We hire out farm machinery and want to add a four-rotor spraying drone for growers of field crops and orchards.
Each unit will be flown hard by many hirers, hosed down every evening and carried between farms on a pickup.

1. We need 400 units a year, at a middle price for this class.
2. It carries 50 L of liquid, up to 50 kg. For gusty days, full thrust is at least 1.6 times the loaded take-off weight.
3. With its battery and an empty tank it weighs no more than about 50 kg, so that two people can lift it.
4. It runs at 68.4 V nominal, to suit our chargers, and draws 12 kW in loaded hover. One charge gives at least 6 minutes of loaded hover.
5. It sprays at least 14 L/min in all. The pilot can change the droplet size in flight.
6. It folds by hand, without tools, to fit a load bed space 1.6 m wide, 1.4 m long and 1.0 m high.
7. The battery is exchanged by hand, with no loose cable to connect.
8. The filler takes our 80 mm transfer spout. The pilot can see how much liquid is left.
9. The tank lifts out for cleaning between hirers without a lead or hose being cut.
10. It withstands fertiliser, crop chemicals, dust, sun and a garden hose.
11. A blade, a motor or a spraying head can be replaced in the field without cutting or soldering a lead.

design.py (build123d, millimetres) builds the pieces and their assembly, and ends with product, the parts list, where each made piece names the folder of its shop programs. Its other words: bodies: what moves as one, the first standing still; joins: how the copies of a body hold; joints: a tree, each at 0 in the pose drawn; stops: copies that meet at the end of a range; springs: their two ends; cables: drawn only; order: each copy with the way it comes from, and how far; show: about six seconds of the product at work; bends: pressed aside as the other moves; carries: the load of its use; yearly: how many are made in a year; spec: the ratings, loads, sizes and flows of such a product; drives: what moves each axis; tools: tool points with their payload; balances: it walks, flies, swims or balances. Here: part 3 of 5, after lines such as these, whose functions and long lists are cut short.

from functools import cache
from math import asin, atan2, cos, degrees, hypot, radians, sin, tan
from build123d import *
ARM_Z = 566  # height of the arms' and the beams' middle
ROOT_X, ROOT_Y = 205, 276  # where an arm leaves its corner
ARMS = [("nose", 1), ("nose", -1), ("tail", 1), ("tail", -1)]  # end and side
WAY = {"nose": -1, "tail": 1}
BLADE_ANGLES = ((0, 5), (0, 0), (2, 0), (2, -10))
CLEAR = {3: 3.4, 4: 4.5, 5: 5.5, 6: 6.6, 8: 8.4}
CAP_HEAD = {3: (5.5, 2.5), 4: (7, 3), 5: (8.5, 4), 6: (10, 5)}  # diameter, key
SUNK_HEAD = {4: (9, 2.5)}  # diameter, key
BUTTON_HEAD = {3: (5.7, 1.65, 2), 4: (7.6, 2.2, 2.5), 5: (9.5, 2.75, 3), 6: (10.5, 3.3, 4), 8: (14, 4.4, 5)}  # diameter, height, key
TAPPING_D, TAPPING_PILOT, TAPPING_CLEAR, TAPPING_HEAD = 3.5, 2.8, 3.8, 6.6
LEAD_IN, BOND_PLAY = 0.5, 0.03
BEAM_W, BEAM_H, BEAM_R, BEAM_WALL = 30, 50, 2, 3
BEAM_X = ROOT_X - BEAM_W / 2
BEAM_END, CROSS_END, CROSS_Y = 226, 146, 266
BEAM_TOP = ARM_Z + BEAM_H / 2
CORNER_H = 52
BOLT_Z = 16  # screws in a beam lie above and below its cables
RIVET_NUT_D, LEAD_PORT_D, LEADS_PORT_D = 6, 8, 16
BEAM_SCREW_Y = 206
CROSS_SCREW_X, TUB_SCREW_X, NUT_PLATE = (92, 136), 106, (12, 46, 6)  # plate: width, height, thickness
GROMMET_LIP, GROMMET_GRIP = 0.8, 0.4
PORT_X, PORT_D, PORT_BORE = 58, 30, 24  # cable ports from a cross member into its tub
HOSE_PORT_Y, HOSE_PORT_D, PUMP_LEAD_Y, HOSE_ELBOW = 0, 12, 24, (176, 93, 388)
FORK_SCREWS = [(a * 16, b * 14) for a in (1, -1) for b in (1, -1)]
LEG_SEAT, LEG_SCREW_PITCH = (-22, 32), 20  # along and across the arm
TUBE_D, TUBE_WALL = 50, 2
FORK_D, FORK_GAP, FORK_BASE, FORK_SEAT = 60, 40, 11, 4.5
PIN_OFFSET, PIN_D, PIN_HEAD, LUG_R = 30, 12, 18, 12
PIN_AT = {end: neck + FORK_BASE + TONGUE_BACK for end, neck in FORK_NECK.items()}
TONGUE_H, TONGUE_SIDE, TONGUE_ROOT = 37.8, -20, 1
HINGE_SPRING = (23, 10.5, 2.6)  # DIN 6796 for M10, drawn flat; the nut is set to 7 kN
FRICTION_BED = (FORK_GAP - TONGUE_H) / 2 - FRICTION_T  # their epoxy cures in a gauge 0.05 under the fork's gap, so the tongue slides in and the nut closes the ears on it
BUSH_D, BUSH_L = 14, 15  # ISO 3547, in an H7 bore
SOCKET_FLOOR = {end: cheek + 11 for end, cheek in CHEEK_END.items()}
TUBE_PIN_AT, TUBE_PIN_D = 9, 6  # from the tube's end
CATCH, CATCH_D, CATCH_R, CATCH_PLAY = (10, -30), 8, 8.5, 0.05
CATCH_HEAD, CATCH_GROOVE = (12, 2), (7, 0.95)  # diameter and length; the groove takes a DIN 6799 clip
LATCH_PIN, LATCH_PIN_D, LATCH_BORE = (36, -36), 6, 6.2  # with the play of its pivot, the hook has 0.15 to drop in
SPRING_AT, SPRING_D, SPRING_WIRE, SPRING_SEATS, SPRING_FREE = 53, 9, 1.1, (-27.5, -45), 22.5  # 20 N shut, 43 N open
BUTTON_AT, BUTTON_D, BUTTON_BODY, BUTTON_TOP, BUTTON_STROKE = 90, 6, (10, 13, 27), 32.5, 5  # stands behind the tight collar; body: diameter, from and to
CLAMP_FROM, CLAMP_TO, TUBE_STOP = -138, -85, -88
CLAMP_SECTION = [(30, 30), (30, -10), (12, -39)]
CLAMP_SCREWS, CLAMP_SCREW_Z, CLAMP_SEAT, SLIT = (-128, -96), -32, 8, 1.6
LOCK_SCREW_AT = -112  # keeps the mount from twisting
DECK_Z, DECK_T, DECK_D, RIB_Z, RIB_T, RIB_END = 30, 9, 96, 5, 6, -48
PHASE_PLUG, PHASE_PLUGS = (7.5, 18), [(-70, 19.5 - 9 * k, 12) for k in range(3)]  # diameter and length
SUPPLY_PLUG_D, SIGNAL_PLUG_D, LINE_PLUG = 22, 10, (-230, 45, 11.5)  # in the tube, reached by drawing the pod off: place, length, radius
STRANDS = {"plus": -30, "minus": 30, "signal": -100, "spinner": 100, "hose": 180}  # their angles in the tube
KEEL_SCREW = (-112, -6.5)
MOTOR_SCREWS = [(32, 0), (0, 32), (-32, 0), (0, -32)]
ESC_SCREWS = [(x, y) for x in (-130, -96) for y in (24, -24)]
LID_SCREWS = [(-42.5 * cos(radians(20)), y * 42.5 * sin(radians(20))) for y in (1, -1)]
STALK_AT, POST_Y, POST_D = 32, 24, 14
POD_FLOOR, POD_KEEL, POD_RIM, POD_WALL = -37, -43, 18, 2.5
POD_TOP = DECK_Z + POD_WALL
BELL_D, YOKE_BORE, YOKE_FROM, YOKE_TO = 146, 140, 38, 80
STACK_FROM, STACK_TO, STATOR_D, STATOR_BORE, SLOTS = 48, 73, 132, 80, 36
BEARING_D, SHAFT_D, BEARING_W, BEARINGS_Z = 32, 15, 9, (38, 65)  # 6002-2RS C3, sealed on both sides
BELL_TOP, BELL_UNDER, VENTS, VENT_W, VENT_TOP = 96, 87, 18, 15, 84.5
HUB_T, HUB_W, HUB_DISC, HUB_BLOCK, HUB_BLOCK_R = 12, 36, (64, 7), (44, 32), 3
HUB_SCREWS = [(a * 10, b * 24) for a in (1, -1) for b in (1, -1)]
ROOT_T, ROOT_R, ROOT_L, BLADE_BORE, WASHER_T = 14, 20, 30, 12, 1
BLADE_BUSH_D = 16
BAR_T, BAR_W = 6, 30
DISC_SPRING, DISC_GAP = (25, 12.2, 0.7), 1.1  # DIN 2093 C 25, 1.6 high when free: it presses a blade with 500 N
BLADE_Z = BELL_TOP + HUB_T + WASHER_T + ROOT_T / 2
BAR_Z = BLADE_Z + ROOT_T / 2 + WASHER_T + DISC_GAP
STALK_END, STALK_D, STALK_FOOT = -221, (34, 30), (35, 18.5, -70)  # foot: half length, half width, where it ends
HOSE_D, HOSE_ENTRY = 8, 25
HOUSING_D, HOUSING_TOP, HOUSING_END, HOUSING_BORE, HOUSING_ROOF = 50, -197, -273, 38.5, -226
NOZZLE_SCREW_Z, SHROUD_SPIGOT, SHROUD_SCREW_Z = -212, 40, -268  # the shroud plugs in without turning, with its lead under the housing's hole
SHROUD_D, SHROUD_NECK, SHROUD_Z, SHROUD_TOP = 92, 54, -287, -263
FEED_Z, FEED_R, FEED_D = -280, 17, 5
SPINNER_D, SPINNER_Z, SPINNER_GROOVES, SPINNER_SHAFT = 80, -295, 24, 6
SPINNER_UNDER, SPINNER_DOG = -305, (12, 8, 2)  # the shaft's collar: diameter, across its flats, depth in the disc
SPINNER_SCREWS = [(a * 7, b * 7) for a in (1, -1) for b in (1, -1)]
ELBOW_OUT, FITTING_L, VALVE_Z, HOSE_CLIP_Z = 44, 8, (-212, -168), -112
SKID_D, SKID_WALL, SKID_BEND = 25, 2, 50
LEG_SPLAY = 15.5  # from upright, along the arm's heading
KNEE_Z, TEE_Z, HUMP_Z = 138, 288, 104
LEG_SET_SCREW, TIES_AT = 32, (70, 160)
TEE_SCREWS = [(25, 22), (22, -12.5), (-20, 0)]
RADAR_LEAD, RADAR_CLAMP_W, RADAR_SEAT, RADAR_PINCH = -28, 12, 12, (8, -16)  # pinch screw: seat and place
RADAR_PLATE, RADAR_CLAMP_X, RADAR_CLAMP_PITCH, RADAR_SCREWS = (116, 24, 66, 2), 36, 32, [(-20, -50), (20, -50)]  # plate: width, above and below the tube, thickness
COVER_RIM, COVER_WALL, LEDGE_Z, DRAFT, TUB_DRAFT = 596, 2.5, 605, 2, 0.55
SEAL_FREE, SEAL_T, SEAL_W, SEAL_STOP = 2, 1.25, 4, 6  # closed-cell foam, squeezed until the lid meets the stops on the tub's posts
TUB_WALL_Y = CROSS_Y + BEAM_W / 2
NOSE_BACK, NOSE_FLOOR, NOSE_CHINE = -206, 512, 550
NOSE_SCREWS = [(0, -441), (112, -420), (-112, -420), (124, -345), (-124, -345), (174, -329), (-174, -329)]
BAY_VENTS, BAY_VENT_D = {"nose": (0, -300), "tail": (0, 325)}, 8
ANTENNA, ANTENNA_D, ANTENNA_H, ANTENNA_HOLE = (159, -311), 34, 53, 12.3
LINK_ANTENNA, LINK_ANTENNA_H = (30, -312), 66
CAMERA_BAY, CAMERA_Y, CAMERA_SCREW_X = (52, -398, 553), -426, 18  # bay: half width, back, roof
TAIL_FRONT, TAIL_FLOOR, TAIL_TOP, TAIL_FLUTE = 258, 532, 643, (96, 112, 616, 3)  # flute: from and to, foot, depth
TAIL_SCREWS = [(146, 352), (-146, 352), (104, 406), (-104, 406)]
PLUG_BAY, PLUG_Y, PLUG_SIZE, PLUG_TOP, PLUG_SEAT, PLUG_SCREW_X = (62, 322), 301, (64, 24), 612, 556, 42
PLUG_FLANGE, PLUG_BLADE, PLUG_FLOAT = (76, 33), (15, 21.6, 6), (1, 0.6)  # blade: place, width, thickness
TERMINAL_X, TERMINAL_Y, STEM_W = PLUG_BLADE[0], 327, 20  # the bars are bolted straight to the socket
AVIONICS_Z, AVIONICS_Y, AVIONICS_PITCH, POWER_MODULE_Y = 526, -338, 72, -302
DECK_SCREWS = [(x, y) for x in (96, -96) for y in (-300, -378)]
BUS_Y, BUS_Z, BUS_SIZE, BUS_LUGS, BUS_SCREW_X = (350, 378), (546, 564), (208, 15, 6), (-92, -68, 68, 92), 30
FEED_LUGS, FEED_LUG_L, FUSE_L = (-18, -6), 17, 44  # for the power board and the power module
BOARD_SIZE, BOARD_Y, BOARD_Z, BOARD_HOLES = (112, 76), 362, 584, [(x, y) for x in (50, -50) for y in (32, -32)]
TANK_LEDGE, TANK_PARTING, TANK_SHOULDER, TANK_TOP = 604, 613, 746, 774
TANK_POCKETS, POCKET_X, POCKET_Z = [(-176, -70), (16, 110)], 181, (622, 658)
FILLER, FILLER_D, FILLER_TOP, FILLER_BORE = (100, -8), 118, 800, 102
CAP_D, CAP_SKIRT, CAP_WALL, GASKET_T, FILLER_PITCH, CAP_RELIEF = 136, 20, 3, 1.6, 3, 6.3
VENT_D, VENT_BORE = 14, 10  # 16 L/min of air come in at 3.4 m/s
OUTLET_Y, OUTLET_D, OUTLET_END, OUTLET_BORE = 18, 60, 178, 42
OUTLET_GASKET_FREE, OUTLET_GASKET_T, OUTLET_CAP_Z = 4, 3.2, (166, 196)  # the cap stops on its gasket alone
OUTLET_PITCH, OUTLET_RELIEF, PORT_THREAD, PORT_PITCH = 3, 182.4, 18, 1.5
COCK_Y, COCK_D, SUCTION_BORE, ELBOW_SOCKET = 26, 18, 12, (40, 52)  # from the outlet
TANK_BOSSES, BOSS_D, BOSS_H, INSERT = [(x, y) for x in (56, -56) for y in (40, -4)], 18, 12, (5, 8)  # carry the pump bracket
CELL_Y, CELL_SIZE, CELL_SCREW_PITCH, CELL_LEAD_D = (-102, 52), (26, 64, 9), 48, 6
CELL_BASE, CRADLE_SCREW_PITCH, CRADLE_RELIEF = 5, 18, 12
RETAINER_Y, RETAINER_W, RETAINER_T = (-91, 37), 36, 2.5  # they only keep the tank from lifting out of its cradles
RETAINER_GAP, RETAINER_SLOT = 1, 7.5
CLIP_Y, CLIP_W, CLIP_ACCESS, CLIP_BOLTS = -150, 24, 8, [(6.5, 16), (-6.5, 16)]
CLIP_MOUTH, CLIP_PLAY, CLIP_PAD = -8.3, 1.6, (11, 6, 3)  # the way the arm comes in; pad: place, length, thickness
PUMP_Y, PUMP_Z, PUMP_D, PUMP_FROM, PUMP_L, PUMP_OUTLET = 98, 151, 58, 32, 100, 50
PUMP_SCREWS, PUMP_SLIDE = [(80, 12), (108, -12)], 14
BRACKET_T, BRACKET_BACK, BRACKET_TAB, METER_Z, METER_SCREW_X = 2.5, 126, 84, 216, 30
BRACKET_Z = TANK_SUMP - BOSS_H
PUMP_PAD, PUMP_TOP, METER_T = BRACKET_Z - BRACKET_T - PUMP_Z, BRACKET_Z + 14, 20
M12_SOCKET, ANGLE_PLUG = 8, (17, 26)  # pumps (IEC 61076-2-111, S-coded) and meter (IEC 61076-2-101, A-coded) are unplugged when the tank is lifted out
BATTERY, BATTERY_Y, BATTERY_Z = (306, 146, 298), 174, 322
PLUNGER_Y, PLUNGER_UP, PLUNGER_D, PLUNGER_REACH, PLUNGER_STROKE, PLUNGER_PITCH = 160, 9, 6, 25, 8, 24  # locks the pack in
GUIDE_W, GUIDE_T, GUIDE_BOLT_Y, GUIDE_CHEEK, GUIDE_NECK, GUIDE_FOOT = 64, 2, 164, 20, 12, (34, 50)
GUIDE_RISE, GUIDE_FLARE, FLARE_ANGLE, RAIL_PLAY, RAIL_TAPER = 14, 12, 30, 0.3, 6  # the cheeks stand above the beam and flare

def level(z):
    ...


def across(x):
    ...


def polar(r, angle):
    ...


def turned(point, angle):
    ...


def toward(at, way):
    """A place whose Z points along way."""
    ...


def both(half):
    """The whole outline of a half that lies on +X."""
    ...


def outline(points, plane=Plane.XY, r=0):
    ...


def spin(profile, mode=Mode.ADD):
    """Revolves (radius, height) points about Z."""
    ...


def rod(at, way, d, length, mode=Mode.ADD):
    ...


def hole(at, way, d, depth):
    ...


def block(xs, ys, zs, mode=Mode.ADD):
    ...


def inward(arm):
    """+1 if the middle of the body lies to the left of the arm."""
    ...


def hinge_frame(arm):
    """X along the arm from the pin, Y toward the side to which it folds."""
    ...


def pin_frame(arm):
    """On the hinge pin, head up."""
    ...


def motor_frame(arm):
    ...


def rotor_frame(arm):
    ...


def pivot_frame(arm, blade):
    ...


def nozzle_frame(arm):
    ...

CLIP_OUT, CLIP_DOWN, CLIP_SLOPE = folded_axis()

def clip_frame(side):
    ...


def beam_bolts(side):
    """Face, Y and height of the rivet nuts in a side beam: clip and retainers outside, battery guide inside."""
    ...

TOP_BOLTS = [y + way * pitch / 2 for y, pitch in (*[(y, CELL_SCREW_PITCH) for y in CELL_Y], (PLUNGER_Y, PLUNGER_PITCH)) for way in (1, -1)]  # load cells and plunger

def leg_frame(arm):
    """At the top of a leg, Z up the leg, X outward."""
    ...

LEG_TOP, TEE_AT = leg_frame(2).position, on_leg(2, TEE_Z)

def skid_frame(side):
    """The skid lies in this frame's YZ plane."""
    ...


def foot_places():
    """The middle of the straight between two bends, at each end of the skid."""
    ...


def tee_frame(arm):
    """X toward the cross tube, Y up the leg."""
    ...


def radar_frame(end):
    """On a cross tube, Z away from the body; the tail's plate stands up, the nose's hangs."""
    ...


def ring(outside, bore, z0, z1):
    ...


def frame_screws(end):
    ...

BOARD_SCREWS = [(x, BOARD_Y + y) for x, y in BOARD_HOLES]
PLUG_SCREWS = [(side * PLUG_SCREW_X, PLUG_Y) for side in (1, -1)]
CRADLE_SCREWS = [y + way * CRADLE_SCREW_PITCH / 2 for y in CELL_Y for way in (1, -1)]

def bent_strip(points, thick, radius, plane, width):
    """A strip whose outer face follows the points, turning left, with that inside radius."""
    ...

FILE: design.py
def make_tank_retainer():
    """From the beam's outer face and middle."""
    top = POCKET_Z[0] - ARM_Z + RETAINER_GAP + RETAINER_T
    with BuildPart() as retainer:
        bent_strip([(RETAINER_T, -BEAM_H / 2), (RETAINER_T, top), (POCKET_X + 4 - ROOT_X, top)], RETAINER_T, RETAINER_T, Plane.XZ, RETAINER_W)
        with BuildSketch(across(0)):  # slots: the lip is set clear of the tank, so that the load cells weigh truly
            with Locations((0, BOLT_Z), (0, -BOLT_Z)):
                SlotOverall(RETAINER_SLOT, CLEAR[4], rotation=90)
        extrude(amount=RETAINER_T, mode=Mode.SUBTRACT)
    return retainer.part


def make_battery_guide():
    """From the beam's inner face and middle; the pack's rail slides between its cheeks and stands on its foot."""
    foot, top, t = BATTERY_Z - ARM_Z - GUIDE_T, BEAM_H / 2, GUIDE_T
    with BuildPart() as guide:
        half = GUIDE_W / 2
        bent_strip([(-GUIDE_CHEEK, -half), (0, -half), (0, half), (-GUIDE_CHEEK, half)], t, t, level((foot + GUIDE_NECK + top) / 2), top - foot - GUIDE_NECK)
        bent_strip([(-GUIDE_FOOT[0], foot), (0, foot), (0, foot + GUIDE_NECK + 2)], t, t, Plane.XZ, GUIDE_FOOT[1])
        for way in (1, -1):
            flare = [(-half + t, top - 2), (-half + t, top + GUIDE_RISE), (-half + t - GUIDE_FLARE * sin(radians(FLARE_ANGLE)), top + GUIDE_RISE + GUIDE_FLARE * cos(radians(FLARE_ANGLE)))]
            bent_strip(flare, t, t, Plane((-GUIDE_CHEEK / 2 - t - 0.5, 0, 0), x_dir=(0, way, 0), z_dir=(way, 0, 0)), GUIDE_CHEEK - 2 * t - 1)
        for z in (BOLT_Z, -BOLT_Z):
            hole((0, GUIDE_BOLT_Y - BATTERY_Y, z), (-1, 0, 0), CLEAR[4], t)
            hole((0, BATTERY_Y - GUIDE_BOLT_Y, z), (-1, 0, 0), CLEAR[4], t)
    return guide.part


def clip_side():
    """The arm clip's outline, X from the beam's face and Y up from its middle."""
    r = TUBE_D / 2 + CLIP_PLAY
    jaw = lambda x, y: Vector(CLIP_OUT, CLIP_DOWN) + Vector(turned((x, y), CLIP_MOUTH))
    with BuildSketch() as side:
        with BuildLine():
            Polyline(jaw(22, r + 3), jaw(19, r + 11), jaw(-20, r + 12), (26, 27), (0, 27), (0, -24), (20, -26), jaw(-36, -27), jaw(-12, -r - 11), jaw(19, -r - 11), jaw(22, -r - 3), jaw(15, -r), jaw(0, -r))
            ThreePointArc(jaw(0, -r), jaw(-r, 0), jaw(0, r))
            Polyline(jaw(0, r), jaw(15, r), jaw(22, r + 3))
        make_face()
    return side.sketch


def clip_blank():
    """A ribbed C that takes a folded arm; Y is along that arm."""
    rim = lambda inset, y: Pos(0, y, 0) * (Plane.XZ * offset(clip_side(), -inset, kind=Kind.INTERSECTION, mode=Mode.PRIVATE) if inset else Plane.XZ * clip_side())
    rims = [[rim(inset, way * y) for inset, y in ((0, 0), (0.12, CLIP_W / 2), (3.4, 1.5), (3.28, CLIP_W / 2))] for way in (1, -1)]
    with BuildPart() as clip:
        for middle, edge, web, mouth in rims:
            loft([middle, edge], ruled=True)
            loft([web, mouth], ruled=True, mode=Mode.SUBTRACT)
    return clip.part


def make_arm_clip():
    with BuildPart() as clip:
        add(clip_blank())
        for y, z in CLIP_BOLTS:
            hole((0, y, z), (1, 0, 0), CLEAR[4], 5)
            hole((8, y, z), (1, 0, 0), CLIP_ACCESS, CLIP_OUT)  # for the screw and its driver
    return clip.part


def make_clip_pad():
    with BuildPart() as pad:  # the folded arm snaps past it
        with BuildSketch():
            RectangleRounded(CLIP_PAD[1], CLIP_W - 4, 1)
        extrude(amount=CLIP_PAD[2])
    return pad.part


# ======== Standard parts ========
def key_socket(top, key, depth):
    with BuildSketch(level(top)) as hexagon:
        RegularPolygon(key / 2, 6, major_radius=False)
    extrude(hexagon.sketch, amount=-depth, mode=Mode.SUBTRACT)


def make_cap_screw(d, length):
    head, key = CAP_HEAD[d]
    with BuildPart() as screw:
        spin([(0, -length), (d / 2, -length), (d / 2, 0), (head / 2, 0), (head / 2, 0.9 * d), (0.45 * head, d), (0, d)])
        key_socket(d, key, 0.55 * d)
    return screw.part


def make_button_screw(d, length):
    head, high, key = BUTTON_HEAD[d]
    with BuildPart() as screw:
        spin([(0, -length), (d / 2, -length), (d / 2, 0), (head / 2, 0), (head / 2, 0.15 * high), (0.45 * head, 0.4 * high), (0.2 * head + 0.3, high), (0, high)])
        key_socket(high, key, 0.6 * high)
    return screw.part


def make_sunk_screw(d, length):
    head, key = SUNK_HEAD[d]
    with BuildPart() as screw:
        spin([(0, -length), (d / 2, -length), (d / 2, (d - head) / 2), (head / 2, 0), (0, 0)])
        key_socket(0, key, 0.45 * d)
    return screw.part


def make_tapping_screw(length):
    with BuildPart() as screw:
        spin([(0, -length), (0.35, -length), (TAPPING_D / 2, 2.8 - length), (TAPPING_D / 2, 0), (TAPPING_HEAD / 2, 0), (TAPPING_HEAD / 2, 1.7), (2.25, 2.9), (0, 2.9)])
    return screw.part


def make_set_screw(d, length):
    with BuildPart() as screw:
        rod((0, 0, 0), (0, 0, -1), d, length)
        key_socket(0, d / 2, d / 2)
    return screw.part


def make_nut(d, flats, body, high):
    with BuildPart() as nut:
        with BuildSketch():
            RegularPolygon(flats / 2, 6, major_radius=False)
        extrude(amount=body)
        rod((0, 0, 0), (0, 0, 1), flats * 0.9, high)
        hole((0, 0, 0), (0, 0, 1), d, high)
    return nut.part


def make_dowel(d, length):
    with BuildPart() as dowel:
        rod((0, 0, 0), (0, 0, 1), d, length)
        chamfer(dowel.edges().filter_by(GeomType.CIRCLE), d / 10)
    return dowel.part


def make_blade_spring():
    (outside, bore, t), rise = DISC_SPRING, DISC_GAP - DISC_SPRING[2]
    with BuildPart() as spring:  # as it is squeezed; its rim lies on the blade's washer
        spin([(outside / 2, 0), (outside / 2, t), (bore / 2, rise + t), (bore / 2, rise)])
    return spring.part


def make_wave_washer(outside, bore):
    return ring(outside, bore, 0, 0.5)  # drawn flat


def make_pin_clip():
    with BuildPart() as clip:
        add(ring(14, CATCH_GROOVE[0], 0, 0.9))
        block((0, 8), (-2.9, 2.9), (0, 0.9), Mode.SUBTRACT)
    return clip.part


def make_catch_pin():
    """A clevis pin, head up."""
    (head, head_h), (groove, width), top, r = CATCH_HEAD, CATCH_GROOVE, FORK_D / 2, CATCH_D / 2 - 0.02
    with BuildPart() as pin:
        spin([(0, top + head_h), (head / 2 - LEAD_IN, top + head_h), (head / 2, top + head_h - LEAD_IN), (head / 2, top), (r, top), (r, -top - 0.2), (groove / 2, -top - 0.2),
              (groove / 2, -top - 0.2 - width), (r, -top - 0.2 - width), (r, -top - 3), (r - 1, -top - 4), (0, -top - 4)])
    return pin.part


def make_spring_pin(d, length):
    with BuildPart() as pin:  # coiled from strip, drawn as a tube
        add(ring(d + 0.04, d - 2, 0, length))
        chamfer(pin.edges().filter_by(GeomType.CIRCLE).sort_by(SortBy.RADIUS)[-2:], 0.4)
    return pin.part


def make_hinge_spring():
    return ring(*HINGE_SPRING[:2], 0, HINGE_SPRING[2])  # a conical washer, drawn flat


def make_bush():
    return ring(BUSH_D, PIN_D + 0.04, -BUSH_L, 0)


def make_blade_bush():
    return ring(BLADE_BUSH_D, BLADE_BORE + 0.04, -6, 6)


def race(outside, bore):
    with BuildPart() as body:
        add(ring(outside, bore, 0, BEARING_W))
        chamfer(body.edges().filter_by(GeomType.CIRCLE), 0.3)
    return body.part


def make_outer_ring():
    return race(BEARING_D, 21)


def make_inner_ring():
    return race(20.4, SHAFT_D)


# ======== Bought units ========
def make_stator():
    with BuildPart() as stator:
        add(ring(STATOR_D, STATOR_BORE, STACK_FROM, STACK_TO))
        with BuildSketch(level(STACK_FROM)):
            with PolarLocations(STATOR_D / 2, SLOTS):
                Rectangle(6, 2.5)
        extrude(amount=STACK_TO - STACK_FROM, mode=Mode.SUBTRACT)
        spin([(46, STACK_FROM - 4), (48, STACK_FROM - 6), (60, STACK_FROM - 6), (62, STACK_FROM - 4), (62, STACK_TO + 3), (60, STACK_TO + 5), (48, STACK_TO + 5), (46, STACK_TO + 3)])  # windings
    return stator.part


def make_magnet_ring():
    return ring(YOKE_BORE - 0.1, STATOR_D + 1.2, STACK_FROM, STACK_TO)


def make_speed_controller():
    back, front = CLAMP_FROM - 2, -75
    with BuildPart() as unit:
        extrude(outline(both([(44, POD_TOP), (45, 46), (33, 65)]), across(back)), front - back, dir=(1, 0, 0))
        for k in range(10):  # fins
            block((back + 6, front - 10), (6.4 * k - 30, 6.4 * k - 27.6), (64, 76))
        block((back - 1, back), (-28, 28), (38, 70))  # the lamp's bezel
        split(bisect_by=Plane((front, 0, 52), z_dir=(1, 0, 0.8)), keep=Keep.BOTTOM)
        for x, y in ESC_SCREWS:
            hole((x, y, POD_TOP), (0, 0, 1), CLEAR[4], 7)
            hole((x, y, POD_TOP + 7), (0, 0, 1), 8.5, 60)
    return unit.part


def make_controller_lamp():
    with BuildPart() as lens:
        with BuildSketch(across(CLAMP_FROM - 3)):
            with Locations((0, 55)):
                RectangleRounded(50, 26, 4)
        extrude(amount=-5, taper=10)
    return lens.part


def make_spinner_motor():
    with BuildPart() as motor:
        rod((0, 0, SHROUD_TOP), (0, 0, 1), 35, 34)
        hole((0, 0, SHROUD_TOP), (0, 0, 1), SPINNER_SHAFT + 0.1, 28)
        hole((0, 0, SHROUD_TOP + 10), (0, 0, 1), 20.2, 14.2)
        for x, y in SPINNER_SCREWS:
            hole((x, y, SHROUD_TOP), (0, 0, 1), 3, 8)
    return motor.part


def make_spinner_shaft():
    with BuildPart() as shaft:
        rod((0, 0, SHROUD_TOP + 27), (0, 0, -1), SPINNER_SHAFT, SHROUD_TOP + 27 - SPINNER_UNDER + 8)
        rod((0, 0, SHROUD_TOP + 10.1), (0, 0, 1), 20, 14)
        with BuildSketch(level(SPINNER_Z - 4 - SPINNER_DOG[2])):
            Circle(SPINNER_DOG[0] / 2)
            Rectangle(*SPINNER_DOG[:2], mode=Mode.INTERSECT)
        extrude(amount=5)
    return shaft.part


def make_feed_fitting():
    """It is screwed in by the hexagon in its bore, since a spanner has no room over the hood."""
    face = SHROUD_NECK / 2
    with BuildPart() as fitting:
        rod((face - 6, 0, FEED_Z), (1, 0, 0), 10, 6)
        rod((face, 0, FEED_Z), (1, 0, 0), 12, FITTING_L)
        hole((face - 2, 0, FEED_Z), (1, 0, 0), HOSE_D, FITTING_L + 2)
        with BuildSketch(Plane((face - 6, 0, FEED_Z), z_dir=(1, 0, 0))):
            RegularPolygon(3, 6, major_radius=False)
        extrude(amount=4, mode=Mode.SUBTRACT)
    return fitting.part


def make_nozzle_elbow():
    stem = SHROUD_NECK / 2 - 2
    with BuildPart() as elbow:
        rod((stem, 0, FEED_Z), (1, 0, 0), HOSE_D, ELBOW_OUT - stem)
        rod((ELBOW_OUT, 0, FEED_Z - 6.5), (0, 0, 1), 13, 25)
        hole((stem, 0, FEED_Z), (1, 0, 0), 6, ELBOW_OUT - stem)
        hole((ELBOW_OUT, 0, FEED_Z - 3.2), (0, 0, 1), 6.2, 12)
        hole((ELBOW_OUT, 0, FEED_Z + 8), (0, 0, 1), HOSE_D, 12)
    return elbow.part


def make_drip_valve():
    low, high = VALVE_Z
    with BuildPart() as valve:
        spin([(HOSE_D / 2, low), (6.5, low), (6.5, low + 10), (8.5, low + 12), (8.5, high - 12), (6.5, high - 10), (6.5, high), (HOSE_D / 2, high), (HOSE_D / 2, high - 10), (3, high - 10), (3, low + 10), (HOSE_D / 2, low + 10)])
    return valve.part


def make_hose_elbow():
    with BuildPart() as elbow:
        Sphere(7.6)
        for way in ((1, 0, 0), (0, 1, 0)):
            rod((0, 0, 0), way, 15, 22)
        for way in ((1, 0, 0), (0, 1, 0)):
            hole((0, 0, 0), way, HOSE_D - 1.8, 10)
            hole(Vector(way) * 10, way, HOSE_D, 12)
    return elbow.part


def make_grommet(port, bore, wall=COVER_WALL):
    with BuildPart() as grommet:
        spin([(bore / 2, -2), (port / 2 + 3, -2), (port / 2 + 3, 0), (port / 2, 0), (port / 2, wall), (port / 2 + GROMMET_LIP, wall), (port / 2 - 1, wall + 2), (bore / 2, wall + 2)])
    return grommet.part


def band(tube_d, lead_d, apart, thick, width):
    """Round a tube and a lead beside it."""
    with BuildPart() as tie:
        with BuildSketch():
            for skin, mode in ((thick, Mode.ADD), (0, Mode.SUBTRACT)):
                touch = degrees(asin((tube_d - lead_d) / 2 / apart)) - 90
                with BuildLine():
                    round_tube = CenterArc((0, 0), tube_d / 2 + skin, -touch, 360 + 2 * touch)
                    round_lead = CenterArc((apart, 0), lead_d / 2 + skin, touch, -2 * touch)
                    Line(round_tube @ 1, round_lead @ 0)
                    Line(round_lead @ 1, round_tube @ 0)
                make_face(mode=mode)
        extrude(amount=width)
    return tie.part


def make_cable_tie():
    return band(SKID_D, 3.2, SKID_D / 2 + 1.6, 1, 4)  # holds a radar's lead to a leg


def make_hose_clip():
    share = (HOSE_CLIP_Z + 5 - STALK_END) / (STALK_FOOT[2] + 2 - STALK_END)
    return band(STALK_D[1] + share * (STALK_D[0] + 0.1 - STALK_D[1]), HOSE_D + 0.2, HOSE_ENTRY, 0.5, 5)


def make_plunger_body():
    """On a beam's top, X outward."""
    with BuildPart() as body:
        block((-13, 13), (-17, 17), (0, 4))
        rod((-15, 0, PLUNGER_UP), (1, 0, 0), 13, 28)
        hole((-15, 0, PLUNGER_UP), (1, 0, 0), PLUNGER_D + 0.1, 28)
        hole((-9, 0, PLUNGER_UP), (1, 0, 0), 9.2, 4 + PLUNGER_STROKE)
        for way in (1, -1):
            hole((0, way * PLUNGER_PITCH / 2, 0), (0, 0, 1), CLEAR[4], 4)
    return body.part


def make_plunger_pin():
    with BuildPart() as pin:
        rod((-PLUNGER_REACH, 0, PLUNGER_UP), (1, 0, 0), PLUNGER_D, PLUNGER_REACH + 14)
        rod((-9, 0, PLUNGER_UP), (1, 0, 0), 9, 4)
        rod((13.2, 0, PLUNGER_UP), (1, 0, 0), 11, 7)
        rod((20, 0, PLUNGER_UP), (1, 0, 0), 17, 6)
    return pin.part


def make_button_body():
    """Z runs out from the arm's axis."""
    d, low, high = BUTTON_BODY
    with BuildPart() as body:
        rod((0, 0, low), (0, 0, 1), d, high - low)
        hole((0, 0, high), (0, 0, -1), BUTTON_D + 0.1, 2)
        hole((0, 0, high - 2), (0, 0, -1), BUTTON_D + 2.1, 4 + BUTTON_STROKE)
    return body.part


def make_lock_button():
    r, collar = BUTTON_D / 2, BUTTON_BODY[2] - 2
    with BuildPart() as button:
        spin([(0, collar - 4), (r + 1, collar - 4), (r + 1, collar), (r, collar), (r, BUTTON_TOP - 1), (r - 1, BUTTON_TOP), (0, BUTTON_TOP)])
    return button.part


def make_rivet_nut():
    return ring(RIVET_NUT_D, 4, -10, 0)


def make_insert():
    return ring(INSERT[0] + 1, INSERT[0], -INSERT[1], 0)


def make_side_hose():
    """The stretch that shows, from the beam's underside down to the elbow."""
    run, drop = hypot(HOSE_ELBOW[0] - BEAM_X, HOSE_ELBOW[1] - HOSE_PORT_Y), HOSE_ELBOW[2] - ARM_Z + BEAM_H / 2
    with BuildPart() as hose:
        with BuildLine() as path:
            FilletPolyline((0, 0, 4), (0, 0, -22), (run, 0, drop + 45), (run, 0, drop + 10), radius=36)
        with BuildSketch(level(4)):
            Circle(HOSE_D / 2)
            Circle(HOSE_D / 2 - 1, mode=Mode.SUBTRACT)
        sweep(path=path.line)
    return hose.part


def make_antenna():
    r = ANTENNA_D / 2
    with BuildPart() as antenna:
        spin([(0, -7), (6, -7), (6, 0), (r, 0), (r - 1, ANTENNA_H - 2), (r - 3, ANTENNA_H), (0, ANTENNA_H)])
    return antenna.part


def make_link_antenna():
    with BuildPart() as antenna:
        spin([(0, -7), (6, -7), (6, 0), (9, 0), (9, 8), (6, 14), (5, LINK_ANTENNA_H - 2), (3, LINK_ANTENNA_H), (0, LINK_ANTENNA_H)])
    return antenna.part


def make_bay_vent():
    with BuildPart() as vent:
        add(make_grommet(BAY_VENT_D, 4))
        rod((0, 0, -2), (0, 0, 1), 5, 1)  # membrane
    return vent.part


def make_camera():
    """It hangs from Z = 0 and looks along -Y."""
    with BuildPart() as camera:
        block((-30, 30), (-16, 16), (-16, 0))
        block((-22, 22), (-14, 14), (-38, -16))
        rod((-24, -6, -48), (1, 0, 0), 34, 48)
        for x in (11, -11):  # lens and lamp
            rod((x, -6, -48), (0, -1, -0.2), 17, 21)
        for side in (1, -1):
            hole((side * CAMERA_SCREW_X, 0, 0), (0, 0, -1), 3, 8)
    return camera.part


def module(width, length, high):
    with BuildPart() as case:
        with BuildSketch():
            RectangleRounded(width, length, 4)
        extrude(amount=high)
        chamfer(case.edges().group_by(Axis.Z)[-1], 1.5)
    return case.part


def make_flight_controller():
    return module(72, 48, 20)


def make_bus_hub():
    return module(58, 46, 18)


def make_power_module():
    return module(64, 20, 16)


def make_radio():
    with BuildPart() as radio:
        add(module(58, 50, 26))
        hole((0, 0, 26), (0, 0, -1), 32, 4)  # fan
        rod((0, 0, 22), (0, 0, 1), 14, 3)
    return radio.part


def make_radar():
    with BuildPart() as radar:
        with Locations((0, -43, 0)):
            add(module(96, 44, 20))
        for x, y in RADAR_SCREWS:
            hole((x, y, 0), (0, 0, 1), 4, 8)
    return radar.part


def make_load_cell():
    width, length, high = CELL_SIZE
    with BuildPart() as cell:
        block((-width / 2, width / 2), (-length / 2, length / 2), (0, CELL_BASE))
        block((-width / 2, width / 2), (-17, 17), (CELL_BASE, high))
        for way in (1, -1):
            hole((0, way * CELL_SCREW_PITCH / 2, 0), (0, 0, 1), CLEAR[4], CELL_BASE)
            hole((0, way * CRADLE_SCREW_PITCH / 2, high), (0, 0, -1), 4, high - 1)
    return cell.part


def make_strainer():
    r = FILLER_BORE / 2
    with BuildPart() as basket:
        spin([(0, -70), (r - 8, -70), (r - 0.5, 0), (r + 1.6, 0), (r + 1.6, 1), (r - 1.5, 1), (r - 9, -69), (0, -69)])
        with BuildSketch(level(-70)):
            with GridLocations(14, 14, 4, 4):
                Rectangle(11, 11)
        extrude(amount=1, mode=Mode.SUBTRACT)
    return basket.part


def make_vent():
    return make_grommet(VENT_D, VENT_BORE, CAP_WALL)  # its umbrella isn't drawn


def make_outlet_elbow():
    """About the outlet's axis, at the height of the pumps; the cock stands in its leg."""
    cap, (socket, end) = OUTLET_CAP_Z[0] - PUMP_Z, ELBOW_SOCKET
    with BuildPart() as elbow:
        rod((0, 0, cap), (0, 0, 1), PORT_THREAD, 8)
        rod((0, 0, -12), (0, 0, 1), 24, cap + 12)
        rod((0, 0, 0), (0, 1, 0), 22, end)
        rod((0, COCK_Y, -14), (0, 0, 1), COCK_D + 7, 28)
        for xs, ys in (((3, 6), (COCK_Y + 6, COCK_Y + 10)), ((-10, -6), (COCK_Y - 6, COCK_Y - 3))):  # the handle's stops
            block(xs, ys, (-18, -14))
        hole((0, 0, -SUCTION_BORE / 2 - 1), (0, 0, 1), SUCTION_BORE + 1, cap + 16)
        hole((0, 0, 0), (0, 1, 0), SUCTION_BORE, end)
        hole((0, socket, 0), (0, 1, 0), 16, end - socket)
        hole((0, COCK_Y, -10), (0, 0, 1), COCK_D + 0.1, 20)
        hole((0, COCK_Y, -14), (0, 0, 1), 6.1, 4)
    return elbow.part

def make_cock_plug():
    with BuildPart() as plug:
        rod((0, 0, -9.95), (0, 0, 1), COCK_D, 19.9)
        rod((0, 0, -22), (0, 0, 1), 6, 13)
        block((-3, 3), (0, 24), (-22, -14.5))
        hole((0, -COCK_D / 2, 0), (0, 1, 0), SUCTION_BORE, COCK_D)
    return plug.part


def make_suction_tee():
    """Its filter comes out downward with the bowl, once the cock is shut."""
    stem = OUTLET_Y + ELBOW_SOCKET[0] - PUMP_Y
    with BuildPart() as tee:
        rod((0, stem, 0), (0, 1, 0), 16, -stem)
        rod((-24, 0, 0), (1, 0, 0), 24, 48)
        spin([(0, 0), (10, 0), (10, -12), (17, -16), (17, -26), (15, -26), (14, -50), (0, -50)])
        hole((0, stem, 0), (0, 1, 0), SUCTION_BORE, -stem)
        hole((-24, 0, 0), (1, 0, 0), 16, 48)
        hole((0, 0, 0), (0, 0, -1), SUCTION_BORE, 47)
    return tee.part


def make_pump():
    """Along X from the middle of the craft."""
    with BuildPart() as pump:
        rod((12, 0, 0), (1, 0, 0), 16, PUMP_FROM - 12)
        rod((PUMP_FROM, 0, 0), (1, 0, 0), PUMP_D, 32)
        rod((PUMP_FROM, 0, 0), (1, 0, 0), PUMP_D - 6, PUMP_L - 6)
        rod((PUMP_FROM, 0, 0), (1, 0, 0), PUMP_D - 22, PUMP_L)
        rod((PUMP_FROM + PUMP_L, 0, 0), (1, 0, 0), 12, M12_SOCKET)
        block((68, 116), (-18, 18), (12, PUMP_PAD))
        rod((PUMP_OUTLET, 0, 0), (0, 0, 1), 12, PUMP_TOP - PUMP_Z)
        hole((12, 0, 0), (1, 0, 0), 12, 40)
        hole((PUMP_OUTLET - 7, 0, 0), (1, 0, 0), 44, 14)
        hole((PUMP_OUTLET, 0, 0), (1, 0, 0), 6.1, 66)
        hole((74, 0, 0), (1, 0, 0), 24.2, 34.2)
        hole((PUMP_OUTLET, 0, 0), (0, 0, 1), HOSE_D, PUMP_TOP - PUMP_Z)
        for x, y in PUMP_SCREWS:
            hole((x, y, PUMP_PAD), (0, 0, -1), 4, 10)
    return pump.part


def make_impeller():
    with BuildPart() as impeller:
        rod((PUMP_OUTLET + 3, 0, 0), (1, 0, 0), 38, 3)
        rod((PUMP_OUTLET + 3, 0, 0), (1, 0, 0), 6, 62)
        rod((74.1, 0, 0), (1, 0, 0), 24, 34)
        with BuildSketch(across(PUMP_OUTLET + 3)):
            with PolarLocations(12, 6):
                Rectangle(12, 2, rotation=25)
        extrude(amount=-8)
    return impeller.part


def make_flow_meter():
    """Its back lies on Y = 0."""
    with BuildPart() as meter:
        block((-38, 38), (-METER_T, 0), (-16, 16))
        rod((0, -METER_T, 0), (0, -1, 0), 12, M12_SOCKET)
        for side in (1, -1):
            rod((side * 38, -12, -8), (side, 0, 0), 11, 10)
            rod((side * 16, -12, 16), (0, 0, 1), 11, 10)
            hole((side * 48, -12, -8), (-side, 0, 0), HOSE_D, 35)
            hole((side * 16, -12, 26), (0, 0, -1), HOSE_D + 0.1, 38.5)
            hole((side * METER_SCREW_X, 0, 0), (0, -1, 0), 4, 7)
    return meter.part


def make_socket_contact():
    """Its fingers spring on a blade of the battery, and give as far as the slot lets that blade move."""
    half, thick, low, high = STEM_W / 2, PLUG_BLADE[2], BUS_Z[0] + BUS_SIZE[2], BUS_Z[1]
    with BuildPart() as contact:
        block((-half, half), (0, TERMINAL_Y - PLUG_Y + half), (low, high))
        block((-half, half), (-thick / 2 - 2, thick / 2 + 2), (low, PLUG_TOP - 5))
        block((-half, half), (-thick / 2, thick / 2), (PLUG_TOP - 18, PLUG_TOP), Mode.SUBTRACT)
        hole((0, TERMINAL_Y - PLUG_Y, low), (0, 0, 1), 8, high - low)
    return contact.part


def make_battery_socket():
    (x, width, thick), (float_x, float_y), flange = PLUG_BLADE, PLUG_FLOAT, LEDGE_Z - COVER_WALL - SEAL_T
    low, high, contact = BUS_Z[0] + BUS_SIZE[2], BUS_Z[1], make_socket_contact()
    with BuildPart() as socket:
        with BuildSketch(level(low)):
            RectangleRounded(*PLUG_SIZE, 4)
        extrude(amount=PLUG_TOP - low)
        with BuildSketch(level(flange)):
            RectangleRounded(*PLUG_FLANGE, 8)
        extrude(amount=-3)
        block((-PLUG_SCREW_X - 6, PLUG_SCREW_X + 6), (-7, 7), (PLUG_SEAT, PLUG_SEAT + 4))
        block((-1, 1), (0, TERMINAL_Y - PLUG_Y + 10), (low - 6, high + 6))  # barrier between the poles
        for side in (1, -1):
            add(Pos(side * x, 0, 0) * contact, mode=Mode.SUBTRACT)
            with BuildSketch(level(PLUG_TOP - 3)) as slot:
                with Locations((side * x, 0)):
                    Rectangle(width + 2 * float_x, thick + 2 * float_y)
            extrude(slot.sketch, -15, mode=Mode.SUBTRACT)
            extrude(slot.sketch, 3, taper=-35, mode=Mode.SUBTRACT)  # funnel
            hole((side * PLUG_SCREW_X, 0, PLUG_SEAT), (0, 0, 1), TAPPING_CLEAR, 4)
    return socket.part


def make_cable_lug():
    with BuildPart() as lug:
        block((-6, 6), (-11, 6), (0, 1.5))
        rod((0, -10, 4.5), (0, -1, 0), 8.6, 13)
        hole((0, 0, 0), (0, 0, 1), 5.3, 1.5)
    return lug.part


def slim_lug(barrel, length):
    with BuildPart() as lug:
        block((-4.5, 4.5), (-5, 9), (0, 1.5))
        rod((0, 8, barrel / 2 + 0.2), (0, 1, 0), barrel, length - 8)
        hole((0, 0, 0), (0, 0, 1), 5.3, 1.5)
    return lug.part


def make_feed_lug():
    return slim_lug(5, FEED_LUG_L)


def make_fused_lug():
    return slim_lug(9.5, FUSE_L)


def make_line_plug(d, length):
    """A plug in its socket, in the run of a lead."""
    with BuildPart() as plug:
        spin([(0, 0), (0.35 * d, 0), (d / 2, 3), (d / 2, length / 2), (d / 2 - 0.5, length / 2), (d / 2 - 0.5, length - 3), (0.35 * d, length), (0, length)])
    return plug.part


def make_angle_plug():
    """It screws on an M12 socket at Z = 0; its lead leaves along X."""
    with BuildPart() as plug:
        rod((0, 0, 0), (0, 0, 1), 15, ANGLE_PLUG[0] + 6)
        rod((0, 0, ANGLE_PLUG[0]), (1, 0, 0), 10, ANGLE_PLUG[1])
        hole((0, 0, 0), (0, 0, 1), 12, M12_SOCKET + 1)
    return plug.part


def make_battery():
    width, depth, high = BATTERY
    top, plug, rail, web = BATTERY_Z + high, PLUG_Y - BATTERY_Y, GUIDE_W / 2 - GUIDE_T - RAIL_PLAY, ROOT_X - BEAM_W - GUIDE_T - RAIL_PLAY
    x, blade, thick = PLUG_BLADE
    with BuildPart() as pack:
        block((-web, web), (-rail, rail), (BATTERY_Z, BEAM_TOP + PLUNGER_UP - PLUNGER_D / 2 - 1))
        chamfer(pack.edges().filter_by(Axis.Z), GUIDE_T)
        for normal, reach in (((1, 0, 0), web), ((-1, 0, 0), web), ((0, 1, 0), rail), ((0, -1, 0), rail)):  # the rails' ends are tapered
            split(bisect_by=Plane(Vector(normal) * reach + (0, 0, BATTERY_Z + 2 * RAIL_TAPER), z_dir=Vector(normal) * 2 - (0, 0, 1)), keep=Keep.BOTTOM)
        for side in (1, -1):  # room for the guides' screws
            block((side * (web - 3), side * web), (-16, 16), (BATTERY_Z, top), Mode.SUBTRACT)
        with BuildSketch(level(BATTERY_Z)):
            RectangleRounded(width, depth, 16)
        extrude(amount=high)
        chamfer(pack.edges().group_by(Axis.Z)[-1], 6)
        block((-40, 40), (depth / 2 - 30, plug + 16), (PLUG_TOP + 1.5, top + 12))  # clear of the socket, so that the guides carry the weight
        with BuildSketch(level(PLUG_TOP - 12)) as blades:  # plus and minus
            with Locations((x, plug), (-x, plug)):
                Rectangle(blade, thick)
        extrude(blades.sketch, 14)
        extrude(blades.sketch, -3, taper=30)
        block((-70, 70), (-12, 12), (top, top + 26))  # handle
        block((-56, 56), (-12, 12), (top, top + 16), Mode.SUBTRACT)
    return pack.part


# ======== Where the copies go ========
EACH, NOSE, TAIL, SIDES = range(4), (0, 1), (2, 3), (1, -1)
UP, DOWN = (0, 0, 1), (0, 0, -1)
BELOW = Rot(180, 0, 0)
CORNERS = [Pos(side * ROOT_X, WAY[end] * ROOT_Y, ARM_Z) * Rot(180 if end == "nose" else 0, 0, 0) for end, side in ARMS]
BLADES = [(arm, blade) for arm in EACH for blade in (0, 1)]
CLOCKWISE = (0, 3)


def in_tube(arm, x, r, angle):
    """A place in an arm's tube, measured from the motor."""
    aside, up = polar(r, angle)
    return motor_frame(arm) * toward((x, -inward(arm) * aside, up), (1, 0, 0))


def nut_plate_frame(end, side):
    way, (flat, rise) = WAY[end], polar(1, TUB_DRAFT)
    return Plane((side * TUB_SCREW_X, way * (TUB_WALL_Y + (COVER_WALL + (COVER_RIM - ARM_Z) * rise) / flat), ARM_Z), x_dir=(-way, 0, 0), z_dir=(0, way * flat, rise)).location


def half_turn(side):
    return Rot(0, 0, 0 if side > 0 else 180)


def blade_frames(arms):
    return [pivot_frame(arm, blade) * Rot(0, 0, BLADE_ANGLES[arm][blade]) for arm, blade in BLADES if arm in arms]


RIVET_NUTS = [toward((side * BEAM_X + face * BEAM_W / 2, y, ARM_Z + z), (face, 0, 0)) for side in SIDES for face, y, z in beam_bolts(side)]
TOP_NUTS = [Pos(side * BEAM_X, y, BEAM_TOP) for side in SIDES for y in TOP_BOLTS]
PLUNGERS = [Pos(side * BEAM_X, PLUNGER_Y, BEAM_TOP) * half_turn(side) for side in SIDES]
FITTING_LAYERS = [3.42] * 2 + [RETAINER_T] * 4 + [GUIDE_T] * 2  # under each screw's head
BARS = [Pos(0, y, z) for y, z in zip(BUS_Y, BUS_Z)]  # plus, then minus
LUGS = [bar * Pos(x, 0, BUS_SIZE[2]) for bar in BARS for x in (*BUS_LUGS, *FEED_LUGS)]
TERMINALS = [Pos(-TERMINAL_X, TERMINAL_Y, BUS_Z[0]) * BELOW, Pos(TERMINAL_X, TERMINAL_Y, BUS_Z[1] + BUS_SIZE[2])]
BOSSES = [Pos(x, y, BRACKET_Z) for x, y in TANK_BOSSES]
LINK_ANTENNAS = [Pos(side * LINK_ANTENNA[0], LINK_ANTENNA[1], NOSE_FLOOR) * BELOW for side in SIDES]
ANTENNAS = [Pos(side * ANTENNA[0], ANTENNA[1], LEDGE_Z) for side in SIDES]
PUMPS = [Pos(0, PUMP_Y, PUMP_Z) * half_turn(side) for side in SIDES]
CELLS = [Pos(side * BEAM_X, y, BEAM_TOP) for side in SIDES for y in CELL_Y]
CATCHES = [hinge_frame(arm) * Pos(*CATCH, 0) * Rot(0 if inward(arm) > 0 else 180, 0, 0) for arm in NOSE]
BUTTONS = [hinge_frame(arm) * toward((BUTTON_AT, 0, 0), (0, -1, 0)) for arm in TAIL]
AT = {
    "Right corner": CORNERS[0::2],
    "Left corner": CORNERS[1::2],
    "Cross member": [Pos(0, way * CROSS_Y, ARM_Z) * half_turn(way) for way in (-1, 1)],
    "Beam screw": [toward((side * ROOT_X, y, ARM_Z + z), (side, 0, 0)) for side in SIDES for y in (BEAM_SCREW_Y, -BEAM_SCREW_Y) for z in (BOLT_Z, -BOLT_Z)],
    "Cross screw": [toward((side * x, way * CROSS_Y, ARM_Z + up * BEAM_H / 2), (0, 0, up)) for way in WAY.values() for side in SIDES for x in CROSS_SCREW_X for up in (1, -1)],
    "Rivet nut": RIVET_NUTS,
    "Top rivet nut": TOP_NUTS,
    "Plunger body": PLUNGERS,
    "Plunger pin": PLUNGERS,
    "Plunger screw": [plunger * Pos(0, way * PLUNGER_PITCH / 2, 4) for plunger in PLUNGERS for way in (1, -1)],
    "Fitting screw": [nut * Pos(0, 0, layer) for nut, layer in zip(RIVET_NUTS, 2 * FITTING_LAYERS)],
    "Arm clip": [clip_frame(side) for side in SIDES],
    "Clip pad": [clip_frame(side) * Pos(CLIP_OUT, 0, CLIP_DOWN) * Rot(0, -CLIP_MOUTH, 0) * Pos(CLIP_PAD[0], 0, -TUBE_D / 2 - CLIP_PLAY) for side in SIDES],
    "Battery guide": [Pos(side * (ROOT_X - BEAM_W), BATTERY_Y, ARM_Z) * half_turn(side) for side in SIDES],
    "Tank retainer": [Pos(side * ROOT_X, y, ARM_Z) * half_turn(side) for side in SIDES for y in RETAINER_Y],
    "Load cell": CELLS,
    "Cell screw": [cell * Pos(0, way * CELL_SCREW_PITCH / 2, CELL_BASE) for cell in CELLS for way in (1, -1)],
    "Cradle screw": [Pos(side * BEAM_X, y, TANK_LEDGE) for side in SIDES for y in CRADLE_SCREWS],
    # landing gear
    "Skid": [skid_frame(side) for side in SIDES],
    "Foot": [skid_frame(side) * toward(at, (0, 1, 0)) for side in SIDES for at in foot_places()],
    "Leg socket": [leg_frame(arm) for arm in EACH],
    "Leg set screw": [leg_frame(arm) * toward((-SKID_D / 2 - 5, 0, -LEG_SET_SCREW), (-1, 0, 0)) for arm in EACH],
    "Leg screw": [leg_frame(arm) * Rot(0, LEG_SPLAY, 0) * Pos(way * LEG_SCREW_PITCH / 2, 0, CORNER_H) for arm in EACH for way in (1, -1)],
    "Cross tube": [Pos(0, way * TEE_AT.Y, TEE_Z) for way in (-1, 1)],
    "Tee cap": [tee_frame(arm) for arm in EACH],
    "Tee base": [tee_frame(arm) for arm in EACH],
    "Tee screw": [tee_frame(arm) * Pos(x, y, 8) for arm in EACH for x, y in TEE_SCREWS],
    "Cable tie": [tee_frame(arm) * Pos(0, up, 0) * Rot(-90, 0, 0) for arm in (0, 2) for up in TIES_AT],
    "Radar plate": [radar_frame(end) * Pos(0, 0, RADAR_SEAT) for end in WAY],
    "Radar clamp": [radar_frame(end) * Pos(side * RADAR_CLAMP_X, 0, 0) for end in WAY for side in SIDES],
    "Pinch screw": [radar_frame(end) * toward((side * RADAR_CLAMP_X, *RADAR_PINCH), (0, 1, 0)) for end in WAY for side in SIDES],
    "Radar clamp screw": [radar_frame(end) * Pos(side * RADAR_CLAMP_X, way * RADAR_CLAMP_PITCH / 2, RADAR_SEAT + RADAR_PLATE[3]) for end in WAY for side in SIDES for way in (1, -1)],
    "Radar": [radar_frame(end) * Pos(0, 0, RADAR_SEAT + RADAR_PLATE[3]) for end in WAY],
    "Radar screw": [radar_frame(end) * Pos(x, y, RADAR_SEAT) * BELOW for end in WAY for x, y in RADAR_SCREWS],
    # hinges
    "Nose fork": [hinge_frame(arm) for arm in NOSE],
    "Tail fork": [hinge_frame(arm) for arm in TAIL],
    "Fork screw": [hinge_frame(arm) * toward((FORK_SEAT - PIN_AT[ARMS[arm][0]], y, z), (1, 0, 0)) for arm in EACH for y, z in FORK_SCREWS],
    "Hinge pin": [pin_frame(arm) for arm in EACH],
    "Friction washer": [pin_frame(arm) * Rot(flip, 0, 0) * Pos(0, 0, TONGUE_H / 2 + FRICTION_BED) for arm in EACH for flip in (0, 180)],
    "Hinge spring": [pin_frame(arm) * BELOW * Pos(0, 0, FORK_D / 2) for arm in EACH],
    "Hinge nut": [pin_frame(arm) * BELOW * Pos(0, 0, FORK_D / 2 + HINGE_SPRING[2]) for arm in EACH],
    "Pin clip": [catch * Pos(0, 0, -FORK_D / 2 - 0.18 - CATCH_GROOVE[1]) for catch in CATCHES],
    "Catch pin": CATCHES,
    "Nose sleeve": [hinge_frame(arm) for arm in NOSE],
    "Tail sleeve": [hinge_frame(arm) for arm in TAIL],
    "Hinge bush": [pin_frame(arm) * Rot(flip, 0, 0) * Pos(0, 0, TONGUE_H / 2) for arm in EACH for flip in (0, 180)],
    "Latch lever": [hinge_frame(arm) * Pos(*LATCH_PIN, 0) for arm in NOSE],
    "Latch pin": [hinge_frame(arm) * Pos(*LATCH_PIN, -15) for arm in NOSE],
    "Latch spring": [hinge_frame(arm) * toward((SPRING_AT, SPRING_SEATS[0], 0), (0, -1, 0)) for arm in NOSE],
    "Lock collar": [hinge_frame(arm) * Rot(0, 90, 0) for arm in TAIL],
    "Button body": BUTTONS,
    "Lock button": BUTTONS,
    "Nose tube": [hinge_frame(arm) * Pos(SOCKET_FLOOR["nose"], 0, 0) for arm in NOSE],
    "Tail tube": [hinge_frame(arm) * Pos(SOCKET_FLOOR["tail"], 0, 0) for arm in TAIL],
    "Tube pin": [hinge_frame(arm) * Rot(flip, 0, 0) * Pos(SOCKET_FLOOR[ARMS[arm][0]] + TUBE_PIN_AT, 0, TUBE_D / 2 - 4.2) for arm in EACH for flip in (0, 180)],
    # pods and motors
    **{name: [motor_frame(arm) for arm in EACH] for name in ("Motor mount", "Pod tub", "Pod lid", "Speed controller", "Controller lamp", "Stator hub", "Stator")},
    "Supply plug": [in_tube(arm, *LINE_PLUG[::2], 0) for arm in EACH],
    "Signal plug": [in_tube(arm, *LINE_PLUG[::2], STRANDS["signal"]) for arm in EACH],
    "Spinner plug": [in_tube(arm, *LINE_PLUG[::2], STRANDS["spinner"]) for arm in NOSE],
    "Phase plug": [motor_frame(arm) * toward(at, (1, 0, 0)) for arm in EACH for at in PHASE_PLUGS],
    "Clamp screw": [motor_frame(arm) * toward((x, CLAMP_SEAT, CLAMP_SCREW_Z), (0, 1, 0)) for arm in EACH for x in CLAMP_SCREWS],
    "Lock screw": [motor_frame(arm) * toward((LOCK_SCREW_AT, CLAMP_SECTION[0][0], 0), (0, 1, 0)) for arm in EACH],
    "Pod lid screw": [motor_frame(arm) * Pos(x, y, POD_TOP) for arm in EACH for x, y in LID_SCREWS],
    "Controller screw": [motor_frame(arm) * Pos(x, y, POD_TOP + 7) for arm in EACH for x, y in ESC_SCREWS],
    "Motor screw": [motor_frame(arm) * Pos(x, y, DECK_Z - DECK_T) * BELOW for arm in EACH for x, y in MOTOR_SCREWS],
    "Stalk screw": [motor_frame(arm) * Pos(STALK_AT, y, POD_FLOOR - 4) * BELOW for arm in NOSE for y in (POST_Y, -POST_Y)],
    "Keel screw": [motor_frame(arm) * Pos(*KEEL_SCREW, POD_KEEL) * BELOW for arm in EACH],
    "Pod tub screw": [motor_frame(arm) * Pos(STALK_AT, y, POD_FLOOR) * BELOW for arm in TAIL for y in (POST_Y, -POST_Y)],
    **{name: [rotor_frame(arm) * Pos(0, 0, z) for arm in EACH for z in BEARINGS_Z] for name in ("Outer ring", "Inner ring")},
    **{name: [rotor_frame(arm) for arm in EACH] for name in ("Rotor shaft", "Bearing spacer", "Rotor yoke", "Magnet ring", "Bell cap", "Blade hub", "Blade bar")},
    "Shaft nut": [rotor_frame(arm) * Pos(0, 0, BEARINGS_Z[0]) * BELOW for arm in EACH],
    "Hub screw": [rotor_frame(arm) * Pos(x, y, BELL_TOP + HUB_DISC[1]) for arm in EACH for x, y in HUB_SCREWS],
    "Blade sleeve": [pivot_frame(*blade) for blade in BLADES],
    "Blade bush": [pivot_frame(*blade) for blade in BLADES],
    "Blade washer": [pivot_frame(*blade) * Pos(0, 0, z) for blade in BLADES for z in (-ROOT_T / 2 - WASHER_T, ROOT_T / 2)],
    "Blade spring": [pivot_frame(*blade) * Pos(0, 0, ROOT_T / 2 + WASHER_T) for blade in BLADES],
    "Blade screw": [pivot_frame(*blade) * Pos(0, 0, BAR_Z + BAR_T - BLADE_Z) for blade in BLADES],
    **{name: blade_frames(CLOCKWISE) for name in ("Clockwise blade", "Clockwise core")},
    **{name: blade_frames((1, 2)) for name in ("Blade", "Blade core")},
    # nozzles
    "Stalk": [motor_frame(arm) * Pos(STALK_AT, 0, 0) for arm in NOSE],
    "Hose clip": [motor_frame(arm) * Pos(STALK_AT, 0, HOSE_CLIP_Z) for arm in NOSE],
    **{name: [nozzle_frame(arm) for arm in NOSE] for name in ("Nozzle housing", "Nozzle shroud", "Spinner motor", "Spinner shaft", "Spinner", "Feed fitting", "Nozzle elbow")},
    **{name: [nozzle_frame(arm) * Pos(ELBOW_OUT, 0, 0) for arm in NOSE] for name in ("Nozzle hose", "Drip valve")},
    "Nozzle screw": [motor_frame(arm) * toward((STALK_AT, -19, NOZZLE_SCREW_Z), (0, -1, 0)) for arm in NOSE],
    "Shroud screw": [nozzle_frame(arm) * toward((0, way * (HOUSING_D / 2 - 2), SHROUD_SCREW_Z), (0, way, 0)) for arm in NOSE for way in (1, -1)],
    "Spinner screw": [nozzle_frame(arm) * Pos(x, y, SHROUD_TOP - 6) * BELOW for arm in NOSE for x, y in SPINNER_SCREWS],
    "Spinner nut": [nozzle_frame(arm) * Pos(0, 0, SPINNER_UNDER) * BELOW for arm in NOSE],
    # covers and electrics
    "Tub screw": [toward((side * TUB_SCREW_X, way * (TUB_WALL_Y - BEAM_W), ARM_Z + z), (0, -way, 0)) for way in WAY.values() for side in SIDES for z in (BOLT_Z, -BOLT_Z)],
    "Nut plate": [nut_plate_frame(end, side) for end in WAY for side in SIDES],
    "Lid screw": [Pos(x, y, COVER_RIM + 3) for x, y in (*TAIL_SCREWS, *NOSE_SCREWS)],
    "Lid frame screw": [Pos(x, y, BEAM_TOP + 3) for end in WAY for x, y in frame_screws(end)],
    "Port grommet": [toward((side * PORT_X, way * (TUB_WALL_Y + 3), ARM_Z), (0, -way, 0)) for way in WAY.values() for side in SIDES],
    "Bay vent": [Pos(*BAY_VENTS["nose"], NOSE_FLOOR), Pos(*BAY_VENTS["tail"], TAIL_FLOOR)],
    "Antenna": ANTENNAS,
    "Link antenna": LINK_ANTENNAS,
    "Antenna nut": [antenna * BELOW * Pos(0, 0, COVER_WALL) for antenna in (*ANTENNAS, *LINK_ANTENNAS)],
    "Camera screw": [Pos(side * CAMERA_SCREW_X, CAMERA_Y, CAMERA_BAY[2] + COVER_WALL) for side in SIDES],
    "Deck screw": [Pos(x, y, AVIONICS_Z + 2) for x, y in DECK_SCREWS],
    "Bus screw": [Pos(side * BUS_SCREW_X, y, z + BUS_SIZE[2]) for y, z in zip(BUS_Y, BUS_Z) for side in SIDES],
    "Cable lug": [*LUGS[:4], *LUGS[6:10]],
    "Feed lug": LUGS[10:],
    "Lug washer": [lug * Pos(0, 0, 1.5) for lug in LUGS],
    "Lug screw": [lug * Pos(0, 0, 2) for lug in LUGS],
    "Terminal washer": TERMINALS,
    "Terminal screw": [terminal * Pos(0, 0, 0.5) for terminal in TERMINALS],
    "Socket screw": [Pos(x, y, PLUG_SEAT + 4) for x, y in PLUG_SCREWS],
    "Board screw": [Pos(x, y, BOARD_Z + 1.6) for x, y in BOARD_SCREWS],
    # plumbing
    "Tank boss": BOSSES,
    "Tank insert": [pad * BELOW for pad in BOSSES],
    "Pump": PUMPS,
    "Impeller": PUMPS,
    "Pump screw": [pump * Pos(x, y, BRACKET_Z - PUMP_Z) for pump in PUMPS for x, y in PUMP_SCREWS],
    "Bracket screw": [pad * BELOW * Pos(0, 0, BRACKET_T) for pad in BOSSES],
    "Meter screw": [toward((side * METER_SCREW_X, BRACKET_BACK + BRACKET_T, METER_Z), (0, 1, 0)) for side in SIDES],
